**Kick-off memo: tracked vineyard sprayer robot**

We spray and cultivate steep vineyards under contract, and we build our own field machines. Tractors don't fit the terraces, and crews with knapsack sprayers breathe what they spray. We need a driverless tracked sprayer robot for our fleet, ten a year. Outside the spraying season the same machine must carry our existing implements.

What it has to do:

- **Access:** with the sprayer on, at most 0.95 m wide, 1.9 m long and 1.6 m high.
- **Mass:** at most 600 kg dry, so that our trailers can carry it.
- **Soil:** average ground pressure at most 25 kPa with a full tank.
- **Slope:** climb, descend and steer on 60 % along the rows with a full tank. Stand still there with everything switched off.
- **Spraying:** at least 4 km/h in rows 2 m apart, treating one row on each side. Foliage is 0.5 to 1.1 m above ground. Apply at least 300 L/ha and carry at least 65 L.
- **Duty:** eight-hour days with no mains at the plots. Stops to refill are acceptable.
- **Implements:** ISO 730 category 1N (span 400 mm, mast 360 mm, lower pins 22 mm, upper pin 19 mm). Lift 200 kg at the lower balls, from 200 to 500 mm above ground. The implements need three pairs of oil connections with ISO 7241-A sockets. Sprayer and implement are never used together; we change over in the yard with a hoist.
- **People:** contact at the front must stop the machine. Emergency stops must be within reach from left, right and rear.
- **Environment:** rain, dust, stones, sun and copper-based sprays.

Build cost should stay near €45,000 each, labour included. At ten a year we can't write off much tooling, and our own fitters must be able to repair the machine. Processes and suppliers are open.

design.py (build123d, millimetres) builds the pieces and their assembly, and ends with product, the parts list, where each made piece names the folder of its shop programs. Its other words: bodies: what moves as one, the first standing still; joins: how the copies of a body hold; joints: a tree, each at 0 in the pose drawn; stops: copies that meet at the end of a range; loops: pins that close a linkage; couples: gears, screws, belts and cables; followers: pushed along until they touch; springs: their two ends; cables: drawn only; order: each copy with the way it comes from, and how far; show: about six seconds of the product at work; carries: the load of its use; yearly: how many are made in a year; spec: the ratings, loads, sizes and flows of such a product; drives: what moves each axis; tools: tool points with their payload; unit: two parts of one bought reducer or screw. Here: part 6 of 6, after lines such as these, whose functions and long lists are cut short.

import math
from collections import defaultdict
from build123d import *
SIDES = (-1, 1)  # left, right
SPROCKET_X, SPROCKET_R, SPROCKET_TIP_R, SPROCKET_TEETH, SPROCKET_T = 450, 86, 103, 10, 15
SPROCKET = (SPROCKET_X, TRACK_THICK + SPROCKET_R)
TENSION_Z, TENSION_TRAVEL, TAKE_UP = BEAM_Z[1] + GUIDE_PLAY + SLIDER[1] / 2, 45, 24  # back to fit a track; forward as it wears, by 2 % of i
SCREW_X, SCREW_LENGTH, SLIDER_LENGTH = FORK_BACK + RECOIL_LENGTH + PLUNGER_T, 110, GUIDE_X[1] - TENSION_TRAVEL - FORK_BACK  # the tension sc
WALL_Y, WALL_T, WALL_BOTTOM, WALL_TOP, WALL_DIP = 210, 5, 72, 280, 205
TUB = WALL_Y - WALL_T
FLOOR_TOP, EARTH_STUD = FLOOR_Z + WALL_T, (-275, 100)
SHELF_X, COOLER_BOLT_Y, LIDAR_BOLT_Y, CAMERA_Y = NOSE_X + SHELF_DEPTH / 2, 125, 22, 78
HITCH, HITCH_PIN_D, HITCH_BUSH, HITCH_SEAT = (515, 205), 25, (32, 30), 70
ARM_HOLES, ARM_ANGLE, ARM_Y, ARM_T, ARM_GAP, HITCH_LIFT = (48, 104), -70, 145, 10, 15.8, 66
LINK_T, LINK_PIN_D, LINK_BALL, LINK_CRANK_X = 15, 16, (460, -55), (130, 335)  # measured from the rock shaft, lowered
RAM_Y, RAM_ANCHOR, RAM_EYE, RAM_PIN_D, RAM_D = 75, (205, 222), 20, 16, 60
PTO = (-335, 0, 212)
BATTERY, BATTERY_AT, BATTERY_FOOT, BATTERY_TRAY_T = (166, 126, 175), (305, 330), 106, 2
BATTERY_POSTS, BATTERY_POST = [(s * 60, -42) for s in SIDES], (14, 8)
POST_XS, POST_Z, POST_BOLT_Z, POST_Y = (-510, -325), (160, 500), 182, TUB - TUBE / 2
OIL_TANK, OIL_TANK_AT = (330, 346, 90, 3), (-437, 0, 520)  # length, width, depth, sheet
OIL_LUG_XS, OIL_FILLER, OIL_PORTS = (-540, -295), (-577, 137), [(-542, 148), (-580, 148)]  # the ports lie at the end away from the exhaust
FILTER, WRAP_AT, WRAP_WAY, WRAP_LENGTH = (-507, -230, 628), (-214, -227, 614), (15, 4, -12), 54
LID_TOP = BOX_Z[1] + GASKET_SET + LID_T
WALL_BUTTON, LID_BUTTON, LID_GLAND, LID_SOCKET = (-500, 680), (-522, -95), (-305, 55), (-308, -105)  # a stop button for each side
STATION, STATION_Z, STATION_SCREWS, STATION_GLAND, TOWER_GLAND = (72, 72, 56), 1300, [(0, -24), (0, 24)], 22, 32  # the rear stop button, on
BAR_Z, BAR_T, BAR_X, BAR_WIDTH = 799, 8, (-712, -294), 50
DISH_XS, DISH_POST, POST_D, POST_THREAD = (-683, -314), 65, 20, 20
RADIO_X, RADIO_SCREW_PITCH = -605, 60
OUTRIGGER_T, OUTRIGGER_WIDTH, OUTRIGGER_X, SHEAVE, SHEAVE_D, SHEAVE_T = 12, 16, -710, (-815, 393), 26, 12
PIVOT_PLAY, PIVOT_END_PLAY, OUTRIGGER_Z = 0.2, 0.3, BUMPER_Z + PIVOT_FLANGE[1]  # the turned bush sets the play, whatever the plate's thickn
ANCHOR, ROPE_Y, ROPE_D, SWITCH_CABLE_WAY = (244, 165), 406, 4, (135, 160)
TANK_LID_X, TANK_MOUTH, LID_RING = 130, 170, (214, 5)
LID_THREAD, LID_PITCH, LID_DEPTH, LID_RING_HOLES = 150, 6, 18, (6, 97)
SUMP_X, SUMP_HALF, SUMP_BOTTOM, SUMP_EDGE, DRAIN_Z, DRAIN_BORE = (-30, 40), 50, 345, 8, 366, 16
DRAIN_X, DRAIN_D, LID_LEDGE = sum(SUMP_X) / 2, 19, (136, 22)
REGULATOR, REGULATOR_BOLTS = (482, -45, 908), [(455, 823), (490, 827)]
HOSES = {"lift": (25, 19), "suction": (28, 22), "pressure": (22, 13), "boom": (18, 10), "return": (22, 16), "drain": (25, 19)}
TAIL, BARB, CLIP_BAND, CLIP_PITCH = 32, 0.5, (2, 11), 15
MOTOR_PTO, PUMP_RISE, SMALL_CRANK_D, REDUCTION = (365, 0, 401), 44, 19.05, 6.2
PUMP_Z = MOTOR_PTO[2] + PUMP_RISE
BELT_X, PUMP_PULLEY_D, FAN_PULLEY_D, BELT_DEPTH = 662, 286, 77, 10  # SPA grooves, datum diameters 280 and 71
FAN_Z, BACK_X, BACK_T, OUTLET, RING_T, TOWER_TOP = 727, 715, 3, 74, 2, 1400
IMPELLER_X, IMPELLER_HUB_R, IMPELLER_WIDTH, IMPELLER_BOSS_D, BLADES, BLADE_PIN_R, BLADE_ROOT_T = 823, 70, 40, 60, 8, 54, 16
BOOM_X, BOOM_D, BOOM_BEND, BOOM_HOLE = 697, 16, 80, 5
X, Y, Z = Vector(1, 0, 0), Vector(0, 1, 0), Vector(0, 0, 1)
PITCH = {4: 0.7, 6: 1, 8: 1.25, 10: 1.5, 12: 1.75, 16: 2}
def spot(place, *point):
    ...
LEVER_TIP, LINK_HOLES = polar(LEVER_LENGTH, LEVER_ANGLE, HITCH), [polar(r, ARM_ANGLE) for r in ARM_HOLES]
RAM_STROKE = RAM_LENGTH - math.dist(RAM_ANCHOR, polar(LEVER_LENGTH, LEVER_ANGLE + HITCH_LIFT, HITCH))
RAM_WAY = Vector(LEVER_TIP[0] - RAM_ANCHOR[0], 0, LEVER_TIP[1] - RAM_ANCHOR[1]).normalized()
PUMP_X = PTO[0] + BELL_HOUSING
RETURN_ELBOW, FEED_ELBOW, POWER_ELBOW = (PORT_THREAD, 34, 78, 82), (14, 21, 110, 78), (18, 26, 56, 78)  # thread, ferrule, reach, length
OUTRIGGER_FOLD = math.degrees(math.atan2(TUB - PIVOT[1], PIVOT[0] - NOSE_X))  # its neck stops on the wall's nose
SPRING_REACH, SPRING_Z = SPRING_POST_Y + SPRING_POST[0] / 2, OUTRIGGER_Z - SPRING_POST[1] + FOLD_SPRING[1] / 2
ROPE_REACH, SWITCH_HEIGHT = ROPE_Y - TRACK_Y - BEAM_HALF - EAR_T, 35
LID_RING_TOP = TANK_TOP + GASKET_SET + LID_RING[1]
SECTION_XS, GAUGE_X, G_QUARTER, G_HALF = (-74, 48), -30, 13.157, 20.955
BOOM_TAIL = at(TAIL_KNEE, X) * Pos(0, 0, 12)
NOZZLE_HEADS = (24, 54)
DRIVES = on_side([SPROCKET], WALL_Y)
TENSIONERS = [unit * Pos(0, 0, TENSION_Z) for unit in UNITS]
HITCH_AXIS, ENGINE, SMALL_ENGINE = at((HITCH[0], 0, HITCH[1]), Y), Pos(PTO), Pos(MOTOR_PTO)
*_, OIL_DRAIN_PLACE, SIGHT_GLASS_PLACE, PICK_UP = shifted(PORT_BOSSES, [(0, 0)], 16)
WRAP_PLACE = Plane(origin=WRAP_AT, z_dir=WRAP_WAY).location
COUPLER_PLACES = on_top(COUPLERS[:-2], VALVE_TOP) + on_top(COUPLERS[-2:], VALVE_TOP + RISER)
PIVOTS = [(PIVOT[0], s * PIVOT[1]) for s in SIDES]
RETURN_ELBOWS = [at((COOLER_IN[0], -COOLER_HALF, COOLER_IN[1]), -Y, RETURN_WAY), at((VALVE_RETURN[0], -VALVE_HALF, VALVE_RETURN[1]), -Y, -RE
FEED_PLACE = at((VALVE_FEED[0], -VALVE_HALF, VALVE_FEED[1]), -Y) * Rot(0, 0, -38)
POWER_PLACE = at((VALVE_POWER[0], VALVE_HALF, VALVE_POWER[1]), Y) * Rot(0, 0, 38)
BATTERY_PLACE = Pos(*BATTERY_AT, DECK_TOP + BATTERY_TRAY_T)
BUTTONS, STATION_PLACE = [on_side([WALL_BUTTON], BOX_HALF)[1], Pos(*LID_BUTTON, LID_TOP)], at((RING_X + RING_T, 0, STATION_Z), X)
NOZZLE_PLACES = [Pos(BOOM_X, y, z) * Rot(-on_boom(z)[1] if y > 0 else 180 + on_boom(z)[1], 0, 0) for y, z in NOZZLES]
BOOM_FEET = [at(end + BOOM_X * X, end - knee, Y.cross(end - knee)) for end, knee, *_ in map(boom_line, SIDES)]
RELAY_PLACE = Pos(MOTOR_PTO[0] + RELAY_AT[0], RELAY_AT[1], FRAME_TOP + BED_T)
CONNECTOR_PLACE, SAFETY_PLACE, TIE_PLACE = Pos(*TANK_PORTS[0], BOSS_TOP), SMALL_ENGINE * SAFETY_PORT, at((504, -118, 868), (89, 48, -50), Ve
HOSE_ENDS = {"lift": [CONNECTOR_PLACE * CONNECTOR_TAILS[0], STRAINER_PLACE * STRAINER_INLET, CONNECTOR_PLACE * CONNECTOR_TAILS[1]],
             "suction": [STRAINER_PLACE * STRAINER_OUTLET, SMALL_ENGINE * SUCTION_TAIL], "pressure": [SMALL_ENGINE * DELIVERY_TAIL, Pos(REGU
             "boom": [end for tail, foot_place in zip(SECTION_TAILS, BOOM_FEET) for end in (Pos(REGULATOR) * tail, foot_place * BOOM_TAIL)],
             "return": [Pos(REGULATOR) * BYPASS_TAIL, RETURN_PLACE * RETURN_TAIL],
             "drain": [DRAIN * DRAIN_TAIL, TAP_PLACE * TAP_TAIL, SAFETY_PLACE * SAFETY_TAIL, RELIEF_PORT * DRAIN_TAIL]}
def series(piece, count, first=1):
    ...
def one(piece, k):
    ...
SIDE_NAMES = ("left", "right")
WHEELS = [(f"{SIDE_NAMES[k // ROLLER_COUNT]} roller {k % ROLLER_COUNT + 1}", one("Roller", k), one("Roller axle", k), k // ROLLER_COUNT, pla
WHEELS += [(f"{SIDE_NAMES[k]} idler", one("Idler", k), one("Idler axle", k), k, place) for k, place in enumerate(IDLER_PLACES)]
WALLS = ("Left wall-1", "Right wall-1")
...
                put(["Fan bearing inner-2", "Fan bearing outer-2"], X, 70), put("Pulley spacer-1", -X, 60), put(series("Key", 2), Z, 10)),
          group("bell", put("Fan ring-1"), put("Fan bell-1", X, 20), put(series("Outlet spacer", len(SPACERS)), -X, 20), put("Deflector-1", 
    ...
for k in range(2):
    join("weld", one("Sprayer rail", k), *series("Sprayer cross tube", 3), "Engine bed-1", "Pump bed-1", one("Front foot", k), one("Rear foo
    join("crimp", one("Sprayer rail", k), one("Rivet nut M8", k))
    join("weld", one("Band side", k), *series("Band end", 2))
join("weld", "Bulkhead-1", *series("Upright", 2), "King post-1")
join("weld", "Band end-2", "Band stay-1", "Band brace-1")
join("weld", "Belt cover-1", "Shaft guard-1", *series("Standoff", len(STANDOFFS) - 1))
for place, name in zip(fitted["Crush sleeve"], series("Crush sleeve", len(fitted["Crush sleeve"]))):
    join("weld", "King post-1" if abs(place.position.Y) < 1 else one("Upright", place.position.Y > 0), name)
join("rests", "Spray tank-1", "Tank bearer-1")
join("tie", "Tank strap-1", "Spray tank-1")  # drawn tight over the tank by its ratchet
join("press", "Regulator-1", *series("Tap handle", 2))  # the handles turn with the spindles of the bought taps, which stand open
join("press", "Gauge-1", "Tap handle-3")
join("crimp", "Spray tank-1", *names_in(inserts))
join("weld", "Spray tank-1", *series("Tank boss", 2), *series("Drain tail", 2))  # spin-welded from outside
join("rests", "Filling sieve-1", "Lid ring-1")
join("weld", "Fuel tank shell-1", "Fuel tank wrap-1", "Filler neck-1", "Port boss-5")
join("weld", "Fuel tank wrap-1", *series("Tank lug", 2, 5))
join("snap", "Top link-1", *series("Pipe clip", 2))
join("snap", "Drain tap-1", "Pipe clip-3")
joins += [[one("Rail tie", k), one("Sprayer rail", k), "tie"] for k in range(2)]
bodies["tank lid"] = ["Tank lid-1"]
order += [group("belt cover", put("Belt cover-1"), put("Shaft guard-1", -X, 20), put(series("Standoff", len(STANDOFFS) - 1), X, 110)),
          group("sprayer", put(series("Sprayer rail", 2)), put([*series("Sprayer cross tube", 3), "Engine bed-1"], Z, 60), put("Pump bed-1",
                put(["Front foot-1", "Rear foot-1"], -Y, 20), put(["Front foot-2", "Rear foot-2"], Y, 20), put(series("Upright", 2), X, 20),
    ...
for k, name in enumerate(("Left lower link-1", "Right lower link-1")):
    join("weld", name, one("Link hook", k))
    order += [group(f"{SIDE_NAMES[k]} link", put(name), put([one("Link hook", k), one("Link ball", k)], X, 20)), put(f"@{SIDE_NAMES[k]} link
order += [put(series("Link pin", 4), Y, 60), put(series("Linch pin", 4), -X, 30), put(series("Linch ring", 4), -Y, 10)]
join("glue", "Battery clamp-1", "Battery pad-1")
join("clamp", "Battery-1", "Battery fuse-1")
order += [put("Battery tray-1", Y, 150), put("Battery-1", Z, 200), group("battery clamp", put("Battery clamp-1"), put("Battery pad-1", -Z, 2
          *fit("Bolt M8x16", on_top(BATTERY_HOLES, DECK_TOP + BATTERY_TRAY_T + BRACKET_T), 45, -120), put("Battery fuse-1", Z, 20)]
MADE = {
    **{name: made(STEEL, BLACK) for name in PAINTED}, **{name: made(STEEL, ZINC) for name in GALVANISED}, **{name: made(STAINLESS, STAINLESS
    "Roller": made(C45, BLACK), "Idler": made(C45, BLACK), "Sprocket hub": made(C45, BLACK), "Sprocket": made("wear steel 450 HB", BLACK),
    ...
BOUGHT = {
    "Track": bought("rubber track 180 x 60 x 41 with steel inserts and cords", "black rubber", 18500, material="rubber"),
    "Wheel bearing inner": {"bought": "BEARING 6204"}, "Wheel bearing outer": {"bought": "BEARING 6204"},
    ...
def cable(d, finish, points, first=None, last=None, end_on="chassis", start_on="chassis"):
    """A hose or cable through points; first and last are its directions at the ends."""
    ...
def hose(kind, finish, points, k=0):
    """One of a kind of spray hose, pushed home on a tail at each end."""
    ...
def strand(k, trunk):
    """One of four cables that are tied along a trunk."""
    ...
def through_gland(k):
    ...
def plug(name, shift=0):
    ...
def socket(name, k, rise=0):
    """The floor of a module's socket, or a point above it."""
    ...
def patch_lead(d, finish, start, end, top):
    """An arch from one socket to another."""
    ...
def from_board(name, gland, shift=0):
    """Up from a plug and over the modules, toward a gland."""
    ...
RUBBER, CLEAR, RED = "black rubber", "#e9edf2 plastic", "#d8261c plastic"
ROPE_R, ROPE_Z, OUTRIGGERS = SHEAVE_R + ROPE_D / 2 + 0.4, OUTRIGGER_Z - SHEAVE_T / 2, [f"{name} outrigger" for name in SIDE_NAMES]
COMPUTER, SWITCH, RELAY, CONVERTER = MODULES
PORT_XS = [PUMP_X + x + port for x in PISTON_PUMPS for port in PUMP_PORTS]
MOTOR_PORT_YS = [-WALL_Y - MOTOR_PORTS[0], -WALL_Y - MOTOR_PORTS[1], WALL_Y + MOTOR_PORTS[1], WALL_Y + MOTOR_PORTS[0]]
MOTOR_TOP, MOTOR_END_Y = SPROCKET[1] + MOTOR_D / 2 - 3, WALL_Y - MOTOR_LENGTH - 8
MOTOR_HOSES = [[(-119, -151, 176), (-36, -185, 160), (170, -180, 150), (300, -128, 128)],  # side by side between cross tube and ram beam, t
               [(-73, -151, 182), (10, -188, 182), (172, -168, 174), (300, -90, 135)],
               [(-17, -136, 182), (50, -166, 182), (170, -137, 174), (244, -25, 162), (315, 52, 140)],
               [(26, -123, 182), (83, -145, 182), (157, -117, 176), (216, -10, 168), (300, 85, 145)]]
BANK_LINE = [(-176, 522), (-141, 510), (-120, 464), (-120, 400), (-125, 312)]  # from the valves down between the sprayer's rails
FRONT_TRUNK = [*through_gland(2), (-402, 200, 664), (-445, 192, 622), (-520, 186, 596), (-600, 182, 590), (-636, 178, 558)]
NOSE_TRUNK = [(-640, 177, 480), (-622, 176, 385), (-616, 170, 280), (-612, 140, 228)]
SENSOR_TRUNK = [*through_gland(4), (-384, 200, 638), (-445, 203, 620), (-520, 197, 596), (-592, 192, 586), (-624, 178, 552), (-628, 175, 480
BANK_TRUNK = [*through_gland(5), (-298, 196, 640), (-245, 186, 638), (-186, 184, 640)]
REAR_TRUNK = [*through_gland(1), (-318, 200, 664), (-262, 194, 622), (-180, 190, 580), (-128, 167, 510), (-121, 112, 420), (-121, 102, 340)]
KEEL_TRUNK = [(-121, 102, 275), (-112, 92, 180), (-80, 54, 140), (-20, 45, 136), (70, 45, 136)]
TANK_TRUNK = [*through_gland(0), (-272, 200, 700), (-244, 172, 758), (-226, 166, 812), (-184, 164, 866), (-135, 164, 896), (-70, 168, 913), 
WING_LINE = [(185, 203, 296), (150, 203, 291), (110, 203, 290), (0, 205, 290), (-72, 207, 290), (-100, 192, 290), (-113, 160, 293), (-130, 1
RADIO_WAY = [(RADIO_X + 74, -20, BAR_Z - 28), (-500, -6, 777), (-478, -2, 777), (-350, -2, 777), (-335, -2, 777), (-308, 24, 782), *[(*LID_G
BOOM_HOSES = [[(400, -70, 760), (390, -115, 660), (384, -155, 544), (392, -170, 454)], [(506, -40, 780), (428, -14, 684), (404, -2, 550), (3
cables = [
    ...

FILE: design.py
    # Oil: the gear sections feed the valves; their return runs through cooler and filter to the pumps' inlet. The tank (8 L) makes up the difference and takes the case drains.
    # The piston pumps drive the motors in closed circuits. The tank's two hoses go round the front of the engine and along the floor.
    # The pressure hoses are of the compact wire-braid kind, which bends to R 70 at DN 12; no hose lies tighter than three diameters.
    cable(25, RUBBER, [(*OIL_PORTS[0], OIL_TANK_AT[2] - 16), (-546, 186, 420), (-548, 190, 330), (-556, 186, 210), (-524, 184, 138), (-476, 184, 112), (-390, 184, 112), (-270, 178, 140), (-164, 134, 182), (-135, 58, 200)], -Z, -Y),
    cable(16, RUBBER, [(*OIL_PORTS[1], OIL_TANK_AT[2] - 16), (-578, 184, 420), (-576, 190, 330), (-578, 186, 200), (-530, 162, 114), (-400, 160, 97), (-310, 146, 112), (-250, 138, 174), (-180, 104, 230), (-162, 58, 236)], -Z, -Y),
    cable(16, RUBBER, [spot(FEED_PLACE, FEED_ELBOW[3], 0, FEED_ELBOW[2]), (-136, -265, 484), (-134, -242, 415), (-150, -210, 364), (-168, -168, 326), (-180, -138, 275), (-186, -134, 200), (-145, -135, 146),
                       (0, -128, 146), (95, -40, 195)], FEED_PLACE.x_axis.direction, Y),
    cable(21, RUBBER, [spot(POWER_PLACE, POWER_ELBOW[3], 0, POWER_ELBOW[2]), (-137, 204, 434), (-136, 183, 389), (-152, 163, 348), (-167, 149, 306), (-161, 147, 232), (-90, 162, 172), (0, 144, 174),
                       (54, 44, 205)], POWER_PLACE.x_axis.direction, -Y),
    cable(30, RUBBER, [spot(place, RETURN_ELBOW[3], 0, RETURN_ELBOW[2]) for place in RETURN_ELBOWS]),
    cable(28, RUBBER, [(FILTER[0] + 129, *FILTER[1:]), (-262, -232, 636), *[spot(WRAP_PLACE, 0, 0, z) for z in (0, 8, WRAP_LENGTH - 8, WRAP_LENGTH)], (-124, -165, 495), (-117, -100, 420), (-122, -46, 345), (-128, -28, 268)], X, -Z),
    *[cable(19, RUBBER, [(x, -68, 182), *points, (SPROCKET_X - 41, y, SPROCKET[1])], -Y, X) for x, points, y in zip(PORT_XS, MOTOR_HOSES, MOTOR_PORT_YS)],
    *[cable(10, RUBBER, [*[(x, y0 + (y1 - y0) * max(k - 1, 0) / 3, z) for k, (x, z) in enumerate(BANK_LINE)], (-108, y1 + 6, 273), (-66, y1 + 22, 260), (20, y2, 260), (180, y2, 260), *rest], X, way, body)
      for y0, y1, y2, rest, way, body in ((-32, 60, 122, [(250, 150, 260), (350, 172, 240), (430, 150, 214), (SPROCKET_X, 140, MOTOR_TOP - 2)], -Z, "chassis"),
                                          (32, 72, 134, [(240, 160, 244), (292, 166, 234), (319, RAM_Y + 52, 233)], -Y, "ram barrel"),
                                          (97, 84, 146, [(224, 170, 240), (250, 166, 231), (275, RAM_Y + 52, 229)], -Y, "ram barrel"))],
    cable(8, RUBBER, [(SPROCKET_X, -50, MOTOR_TOP), (SPROCKET_X, 0, MOTOR_TOP + 42), (SPROCKET_X, 50, MOTOR_TOP)], Z, -Z),
    *[cable(8, RUBBER, [(SPROCKET_X - 49, s * 48, SPROCKET[1]), (320, s * 38, 114), (200, s * 18, 142), (PUMP_X + 345, s * 16, 184)], -X, -X) for s in SIDES],
    # The charge pump feeds the brake valve, which releases the motors' spring brakes
    cable(10, RUBBER, [(BANK_LINE[0][0], -97, BANK_LINE[0][1]), (-146, -92, 518), (-122, -66, 486), (-120, -20, 400), (-122, 15, 268)], X, -Z),
    # The engine's oil is drawn off through a plugged hose, which is tied up behind the front post
    cable(24, RUBBER, [(-440, -100, 140), (-460, -152, 138), (-508, -182, 140), (-558, -186, 166), (-588, -176, 218), (-586, -184, 318), (-558, -174, 400), (POST_XS[0], -166, 436)], -Y),
    # Fuel: from the valve on the tank, over the top rail to the engine; the valve's lead runs beside it
    *[cable(d, RUBBER, [spot(PICK_UP, *start), *[(x - shift, y, z + shift) for x, y, z in ((-158, 335, 794), (-146, 285, 700), (-168, 240, 622), (-260, 224, 574), (-410, 216, 556), (-456, 216, 526), (-464, 212, 490), (-466, 180, 466))],
                        (-470 - 2 * shift, 105, 455)], -X, -Y) for d, start, shift in ((8, (-30, 0, 22), 0), (4, (-13, 0, 46), 6))],
    # Spray: sump to strainer, pump, regulator and booms. The regulator's surplus and the safety valve each have their own way back to the tank. The drain hose falls from the sump to its tap.
    cable(HOSES["lift"][0], CLEAR, [(DRAIN_X, -15, SUMP_BOTTOM + 14), (30, -25, 450), (100, -40, 580), (168, -40, 722), (262, -40, 778), *[spot(HOSE_ENDS["lift"][2], 0, 0, z) for z in (TAIL, CLIP_BAND[1], 0)]], Z, Z),
    hose("lift", CLEAR, [(243, -44, 994), (180, -50, 1043), (118, -55, 1062), (46, -60, 1045)]),
    hose("suction", CLEAR, [(116, -180, 943), (304, -172, 932), (431, -150, 899), *[spot(TIE_PLACE, 0, 0, z) for z in (-6, 6)], (566, -20, 790), (566, 52, 680)]),
    hose("pressure", "#1f6fd0 plastic", [(562, -98, 624), (527, -97, 703), (488, -95, 784)]),
    *[hose("boom", RUBBER, [*points, (433, s * 172, 384), (490, s * 175, 354), (566, s * 177, 345)], k) for k, (s, points) in enumerate(zip(SIDES, BOOM_HOSES))],
    hose("return", CLEAR, [(440, 90, 926), (330, 128, 918), (170, 140, 918)]),

    hose("drain", RUBBER, [(DRAIN_X - 3, 130, DRAIN_Z), (DRAIN_X, 176, DRAIN_Z), (DRAIN_X + 33, 225, 365), (100, 246, 364), (220, 232, 358), (340, 236, 353), (418, 264, 334)]),
    hose("drain", RUBBER, [(440, 216, 458), (340, 228, 446), (240, 210, 446)], 1),
    # Tethers of the dust caps
    *[cable(2, RED, [spot(place, *point) for point in ((0, -5, 88), (4, -26, 80), (6, -30, 42), (0, -11, 16))], -Y, Y) for place in COUPLER_PLACES],
    # Battery to isolator and earth stud; isolator to starter, control box and cooler fan; engine and minus bar to earth stud
    cable(8, RUBBER, [spot(BATTERY_PLACE, BATTERY_POSTS[0][0] - 36, BATTERY_POSTS[0][1], BATTERY[2] + 12), (192, 262, 450), (200, 206, 390), (204, 199, 325), *WING_LINE, (-160, 108, 225), (-215, 70, 160), (-290, -60, 112),
                      (-350, -172, 104), (-480, -178, 102), (-556, -182, 122), (-600, -186, 190), (-612, -188, 370), (-642, -190, 452)], -X, Z),
    cable(8, RUBBER, [spot(BATTERY_PLACE, *BATTERY_POSTS[1], BATTERY[2] + BATTERY_POST[1] / 2) - X * BATTERY_POST[0] / 2, (305, 276, 470), (245, 240, 440), (218, 204, 385), (214, 204, 320),
                      *[(x - 4, y + 6, z) for x, y, z in WING_LINE], (-165, 116, 228), (-240, 108, 165), (EARTH_STUD[0] + 11, EARTH_STUD[1], FLOOR_TOP + 4)], -X, -Z),
    cable(5, RUBBER, [(-692, -200, 470), (-706, -178, 472), (-702, -142, 480), (-700, -117, 482)], -X, Y),
    cable(8, RUBBER, [(-652, -178, 452), (-622, -176, 385), (-616, -170, 250), (-614, -120, 170), (-614, 70, 150), (-585, 136, 160), (-530, 156, 160), (-485, 140, 172)], -Z, X),
    cable(6, RUBBER, [(-343, 90, 114), (-305, 95, 113), (EARTH_STUD[0] - 7, EARTH_STUD[1], FLOOR_TOP + 4)], X, -Z),
    cable(6, RUBBER, [(-660, -200, 452), (-626, -198, 380), (-616, -196, 290), (-600, -196, 180), (-556, -194, 114), (-480, -190, 98), (-350, -182, 96), (-300, -60, 96), (-280, 52, 98),
                      (EARTH_STUD[0], EARTH_STUD[1] - 7, FLOOR_TOP + 4)], -Z, Y),  # beside the battery's cable
    cable(10, RUBBER, [(-680, -200, 598), (-698, -190, 660), (-700, -150, 690), (-682, -90, 664), (-680, 110, 662), (-664, 168, 658), (-630, 192, 630), (-580, 198, 612), (-505, 202, 610), (-455, 206, 640), (-436, 204, 674),
                       *through_gland(3)[::-1], (-415, 88, 690), (-365, 62, 708), socket(RELAY, 2, 22), socket(RELAY, 2)], Z, -Z),
    # Harness in the nose: lidar, camera, main engine, cooler fan
    cable(5, RUBBER, [socket(SWITCH, 2), socket(SWITCH, 2, 28), (-388, 72, 684), *strand(0, FRONT_TRUNK + NOSE_TRUNK), (-611, 40, 204), (SHELF_X + 30, 0, 202)], Z, -X),
    cable(5, RUBBER, [socket(SWITCH, 4), socket(SWITCH, 4, 24), (-376, 72, 678), *strand(1, FRONT_TRUNK + NOSE_TRUNK), (-612, 98, 202), (SHELF_X + 24, CAMERA_Y, 198)], Z, -X),
    cable(5, RUBBER, [*from_board("nose", 2, 4), *strand(2, FRONT_TRUNK + NOSE_TRUNK[:1]), (-618, 166, 402), (-600, 130, 365)], Z, -Y),
    cable(5, RUBBER, [*from_board("nose", 2, -4), *strand(3, FRONT_TRUNK), (-668, 176, 520), (-698, 160, 492), (-700, 117, 482)], Z, -Y),
    # Supply of lidar and camera, the lidar's stop outputs, and the CAN pair from the valve bank to the main engine
    cable(4, RED, [socket(CONVERTER, 4), socket(CONVERTER, 4, 20), (-404, 98, 668), *strand(2, SENSOR_TRUNK), (-610, 44, 220), (SHELF_X + 30, 12, 216)], Z, -X),
    cable(4, RED, [socket(CONVERTER, 5), socket(CONVERTER, 5, 16), (-388, 98, 660), *strand(3, SENSOR_TRUNK), (-616, 100, 220), (SHELF_X + 24, CAMERA_Y, 210)], Z, -X),
    cable(4, RUBBER, [Vector(socket(RELAY, 2)) + 4 * Y, Vector(socket(RELAY, 2, 14)) + 4 * Y, (-346, 70, 692), *strand(0, SENSOR_TRUNK), (-614, 76, 234), (-614, 16, 226), (SHELF_X + 30, -12, 216)], Z, -X),
    cable(4, RUBBER, [(-161, 155, 618), (-180, 178, 620), (-260, 182, 622), (-360, 196, 624), *strand(1, SENSOR_TRUNK[5:-3]), (-608, 168, 394), (-600, 130, 350)], Y, -Y),
    # Supply and CAN pair of the valve bank's driver
    *[cable(5, finish, [plug(name), Vector(plug(name)) + Vector(6, 4, 36), (-410, y, 706 - 6 * k), (-356 - 2 * k, 44, 686 - 3 * k), *strand(k, BANK_TRUNK), (-161, 155, 642 - 3 * k)], Z, -Y)
      for name, finish, y, k in (("bank", RED, -34, 0), ("CAN", RUBBER, -60, 3))],
    # Harness to the rear: valves, pumps, speed sensors, ram sensor, rope switch
    cable(5, RUBBER, [*from_board("valves", 1), *strand(0, REAR_TRUNK[:5]), (-255, 194, 644), (-180, 186, 628), (-161, 155, 625)], Z, -Y),
    cable(5, RUBBER, [*from_board("pumps", 1, 6), *strand(1, REAR_TRUNK), (-140, 88, 292), (-190, 30, 280), (-192, -90, 276), (-168, -126, 254), (PORT_XS[0], -108, 240)], Z, Y),
    *[cable(4, RUBBER, [(a + 6, -108, 240), ((a + b) / 2, -102 - (b - a) / 2, 240), (b - 6, -108, 240)], -Y, Y) for a, b in zip(PORT_XS, PORT_XS[1:])],
    cable(5, RUBBER, [*from_board("sensors", 1, -6), *strand(2, REAR_TRUNK + KEEL_TRUNK), (220, 30, 140), (410, 5, 130), (SPROCKET_X, MOTOR_END_Y, SPROCKET[1] + 12)], Z, Y),
    cable(4, RUBBER, [(SPROCKET_X, s * MOTOR_END_Y, SPROCKET[1] - 12) for s in SIDES]),
    cable(5, RUBBER, [*from_board("sensors", 1, 10), *strand(3, REAR_TRUNK + KEEL_TRUNK), (180, 54, 144), (244, 70, 160), (262, RAM_Y, 198)], Z, Z, "ram barrel"),
    cable(5, RUBBER, [socket(RELAY, 5), socket(RELAY, 5, 20), (-304, 68, 700), (-314, 94, 660), *strand(1, through_gland(5)), (-296, 200, 630), (-238, 204, 610), (-150, 196, 568), (-120, 172, 505), (-113, 116, 420), (-113, 110, 340),
                      (-113, 110, 275), (-104, 98, 180), (-74, 64, 140), (70, 60, 136), (128, 90, 150), *[(SWITCH_CABLE_WAY[0], y, SWITCH_CABLE_WAY[1]) for y in (TUB - 30, TUB, WALL_Y + 20)],
                      (170, ROPE_Y - ROPE_REACH, ANCHOR[1])], Z, Y),
    # Harness to the sprayer: rear stop button, section valves and stop relay; the relay's lead to the magneto
    cable(6, RUBBER, [socket(RELAY, 4), socket(RELAY, 4, 24), (-294, 60, 708), *strand(1, TANK_TRUNK), (402, 140, 884), (455, 84, 830), (530, 96, 834), (600, 40, 866), (665, 22, 900),
                      (696, 20, 960), (700, 20, 1020), (700, 20, 1170), (694, 22, 1220), (672, 28, 1278), *[(x, TOWER_GLAND, STATION_Z) for x in (BACK_X - 26, BACK_X, BACK_X + 12)], spot(STATION_PLACE, STATION_GLAND, 0, -18)], Z, X),
    *[cable(5, RUBBER, [*from_board("sprayer", 0, 4 * k), (-312, 88, 690), *strand(k, TANK_TRUNK), (REGULATOR[0] + x - 8, 70, 910), (REGULATOR[0] + x, REGULATOR[1] + 45, REGULATOR[2])], Z, -Y) for k, x in zip((0, 2), SECTION_XS)],
    cable(5, RUBBER, [*from_board("sprayer", 0, 3), (-312, 88, 682), *strand(3, TANK_TRUNK), (396, 135, 880), (404, 100, 800), (412, 8, 675), (408, 14, 550), (410, 62, 475), (440, 118, 420), spot(RELAY_PLACE, 0, 29, 34)], Z, -Z),
    cable(3, RUBBER, [spot(RELAY_PLACE, -15, 22, 20), (420, 112, 345), (300, 108, 328), (255, 116, 338), (230, 121, 356)], -X, -X),
    # Antennas, receiver with its supply and stop contacts, stop buttons, and the modules in the box
    cable(5, RUBBER, [(DISH_XS[0] + 32, 0, 888), (-655, 32, 830), (-680, 38, 788), (RADIO_X - 56, 20, 768)], -Z, X),
    cable(5, RUBBER, [(DISH_XS[1] + 28, -12, 887), (-278, -34, 835), (-288, -30, 785), (-330, 3.5, 777), (-350, 3.5, 777), (-480, 3.5, 777), (RADIO_X + 74, 20, BAR_Z - 28)], -Z, -X),
    cable(5, RUBBER, [*[Vector(p) - Vector(2.5, 0, 2.5) for p in RADIO_WAY], (-328, 64, 702), (-405, 56, 704), socket(COMPUTER, 2, 30), socket(COMPUTER, 2)], X, -Z),
    cable(5, RUBBER, [*[Vector(p) + Vector(2.5, 0, 2.5) for p in RADIO_WAY], socket(RELAY, 5, 16), socket(RELAY, 5)], X, -Z),
    cable(4, RED, [*[Vector(p) + Vector(0, 4.2, 4.2) for p in RADIO_WAY], (-306, 61, 707), (-326, 82, 700), (-420, 102, 702), socket(CONVERTER, 3, 30), socket(CONVERTER, 3)], X, -Z),
    cable(4, RUBBER, [spot(BUTTONS[0], 0, 0, -38), (-470, 75, 700), (-380, 20, 712), socket(RELAY, 1, 24), socket(RELAY, 1)], -Y, -Z),
    cable(4, RUBBER, [spot(BUTTONS[1], 0, 0, -38), (-506, -88, 670), (-470, -70, 696), (-350, -20, 712), Vector(socket(RELAY, 4, 20)) - 4 * Y, Vector(socket(RELAY, 4)) - 4 * Y], -Z, -Z),
    patch_lead(6, RED, socket(RELAY, 3), plug("supply"), 712), patch_lead(6, RED, socket(RELAY, 0), plug("stop"), 708), patch_lead(4, RUBBER, socket(RELAY, 1), plug("watchdog"), 714),
    cable(4, RED, [socket(RELAY, 2), socket(RELAY, 2, 16), (-352, 82, 696), socket(CONVERTER, 2, 26), socket(CONVERTER, 2)], Z, -Z),
    patch_lead(4, RED, socket(CONVERTER, 0), socket(COMPUTER, 1), 700), patch_lead(4, RED, socket(CONVERTER, 1), socket(SWITCH, 1), 690),
    patch_lead(5, "#1f6fd0 plastic", socket(COMPUTER, 0), socket(SWITCH, 0), 704), patch_lead(4, RUBBER, socket(COMPUTER, 3), plug("CAN"), 700),
    cable(5, "#1f6fd0 plastic", [(*LID_SOCKET, LID_TOP - 10), (-312, -96, 688), (-336, -50, 666), (-354, -8, 676), (-371, 15, 660), socket(SWITCH, 3)], -Z, -Z),  # the service socket's lead
]


def hinge(name, on, moves, point, axis, **more):
    return {"name": name, "type": "hinge", "on": on, "moves": moves, "at": list(point), "axis": list(axis), **more}


def screw_joint(name, on, point, axis, pitch, **more):
    return {"name": name, "type": "screw", "on": on, "moves": name, "at": list(point), "axis": list(axis), "pitch": pitch, **more}


joints = [hinge(f"{name} track", "chassis", f"{name} sprocket", drive.position, -Y) for name, drive in zip(SIDE_NAMES, DRIVES)]
for k, (name, place) in enumerate(zip(SIDE_NAMES, TENSIONERS)):
    screw, nut, turns = f"{name} tension screw", f"{name} lock nut", 360 / PITCH[16]
    joints += [screw_joint(screw, "chassis", place.position, X, PITCH[16], range=[-TAKE_UP * turns, TENSION_TRAVEL * turns], after={nut: (TAKE_UP + 1) * turns},
                           holds_by=[one("Nut M16", k), one("Thrust plate", k)]),
               screw_joint(nut, screw, place.position, X, PITCH[16], range=[0, (TAKE_UP + 1) * turns]),
               {"name": f"{name} tension", "type": "slide", "on": "chassis", "moves": f"{name} fork", "at": list(place.position), "axis": list(X), "range": [-TAKE_UP, TENSION_TRAVEL]}]
joints += [hinge(name, f"{SIDE_NAMES[unit]} fork" if "idler" in name else "chassis", name, place.position, -Y) for name, _, _, unit, place in WHEELS]
joints += [hinge(name, "chassis", name, (*pivot, OUTRIGGER_Z), -s * Z, range=[0, OUTRIGGER_FOLD]) for name, pivot, s in zip(OUTRIGGERS, PIVOTS, SIDES)]
joints += [hinge("hitch lift", "chassis", "hitch", HITCH_AXIS.position, -Y, range=[0, HITCH_LIFT]),
           hinge("ram swing", "chassis", "ram barrel", (RAM_ANCHOR[0], RAM_Y, RAM_ANCHOR[1]), -Y, range=[-6, 6]),
           {"name": "ram stroke", "type": "slide", "on": "ram barrel", "moves": "ram rod", "at": [RAM_ANCHOR[0], RAM_Y, RAM_ANCHOR[1]], "axis": list(-RAM_WAY), "range": [0, RAM_STROKE]},
           # Both engines turn anticlockwise, seen on their shafts; the reducer turns pump and fan the other way, at 580 and 2290 rpm
           hinge("main engine", "chassis", "crankshaft", PTO, X), hinge("sprayer engine", "chassis", "sprayer crankshaft", MOTOR_PTO, X),
           hinge("spray pump", "chassis", "spray pump shaft", (BELT_X, 0, PUMP_Z), -X), hinge("fan", "chassis", "fan", (IMPELLER_X, 0, FAN_Z), -X),
           screw_joint("tank lid", "chassis", (TANK_LID_X, 0, LID_RING_TOP), Z, LID_PITCH, range=[0, 360 * (LID_DEPTH / LID_PITCH + 1)], comes_out=True)]

product = {
    "name": "Tracked vineyard sprayer robot",
    "yearly": 10,
    "pieces": {**{name: {"folder": name.lower().replace(" ", "_"), **piece} for name, piece in MADE.items()}, **BOUGHT},
    "bodies": dict(bodies),
    "joins": joins,
    "joints": joints,
    "stops": [{"joint": name, "at": angle, "between": [one("Outrigger", k), WALLS[k]]} for k, name in enumerate(OUTRIGGERS) for angle in (0, OUTRIGGER_FOLD)],
    "springs": [{"copy": "Fold spring-1", "from": [OUTRIGGERS[0], [OUTRIGGER_X, -SPRING_REACH, SPRING_Z]], "to": [OUTRIGGERS[1], [OUTRIGGER_X, SPRING_REACH, SPRING_Z]]}],
    "loops": [{"between": ["ram rod", "hitch"], "at": [LEVER_TIP[0], RAM_Y, LEVER_TIP[1]], "axis": list(Y)}],
    "couples": [*[{"follows": name, "drive": f"{SIDE_NAMES[unit]} track", "between": [wheel, one("Sprocket", unit)], "belt": one("Track", unit)} for name, wheel, _, unit, _ in WHEELS],
                {"follows": "spray pump", "drive": "sprayer engine", "ratio": 1 / REDUCTION, "between": ["Spray pump shaft-1", "Reducer pinion-1"], "unit": True},
                {"follows": "fan", "drive": "spray pump", "between": ["Fan pulley-1", "Pump pulley-1"], "belt": "Belt-1"}],
    "followers": [{"joint": f"{name} tension", "between": [one("Plunger", k), one(f"Bolt M16x{SCREW_LENGTH}", k)], "toward": 1} for k, name in enumerate(SIDE_NAMES)],
    # Ram: 150 and 180 bar on the rod side, throttled, which lifts 255 kg at the balls
    "drives": [*[{"joint": f"{name} track", "by": [one("Track motor", k), one("Motor shaft", k)], "rated": 350, "peak": 480, "speed": 830, "brake": True} for k, name in enumerate(SIDE_NAMES)],
               {"joint": "ram stroke", "by": ["Ram barrel-1", "Ram rod-1"], "rated": 24700, "peak": 29700, "speed": 30, "brake": True},
               {"joint": "main engine", "by": ["Engine block-1", "Crankshaft-1"], "rated": 53, "peak": 56, "speed": 21600},
               {"joint": "sprayer engine", "by": ["Small crankcase-1", "Small crankshaft-1"], "rated": 10, "peak": 11, "speed": 21600}],
    "tools": [{"on": "Lift arm-1", "at": [HITCH[0] + LINK_BALL[0], 0, HITCH[1] + LINK_BALL[1]], "payload_kg": 200}],  # at the balls of the pinned-on links
    "carries": [{"on": ["Tank bearer-1"], "newtons": 800}, {"on": series("Lift arm", 4), "newtons": 2000}],
    "cables": cables,
    "order": order,
    "show": [{"move": {"left track": 720, "right track": 720, "sprayer engine": 2160, "main engine": 2160}, "seconds": 3, "steady": True},
             {"move": {"left track": 1080, "right track": 360, "main engine": 3240}, "seconds": 1.5, "steady": True},
             {"move": {"ram stroke": RAM_STROKE, "main engine": 4320}, "seconds": 1.5}],
    "spec": {
        "grams": 515000,
        "volts": 12,
        "hot": {"Silencer-1": 300, "Small silencer-1": 250},
        "work": [{"drive": "ram stroke", "by": "fluid", "out": "hitch lift", "travel": HITCH_LIFT, "newtons": 2000 * LINK_BALL[0], "rated": 24700}],
        "loads": [{"joint": "left track", "newton_metres": 350}, {"in": "Ram barrel-1", "bar": 180}, {"in": "Left boom-1", "bar": 25}, {"in": "Spray tank-1", "bar": 0.06}],
        "flows": [{"of": "water", "bar": 15, "in": list(spot(BOOM_FEET[k] * BOOM_TAIL, 0, 0, TAIL - 4)),
                   "out": list(spot(NOZZLE_PLACES[k * COUNT], BACK_X + BACK_T - BOOM_X + NOZZLE_HEADS[1], 30, 0)), "bore": 3} for k in range(2)],
    },
}
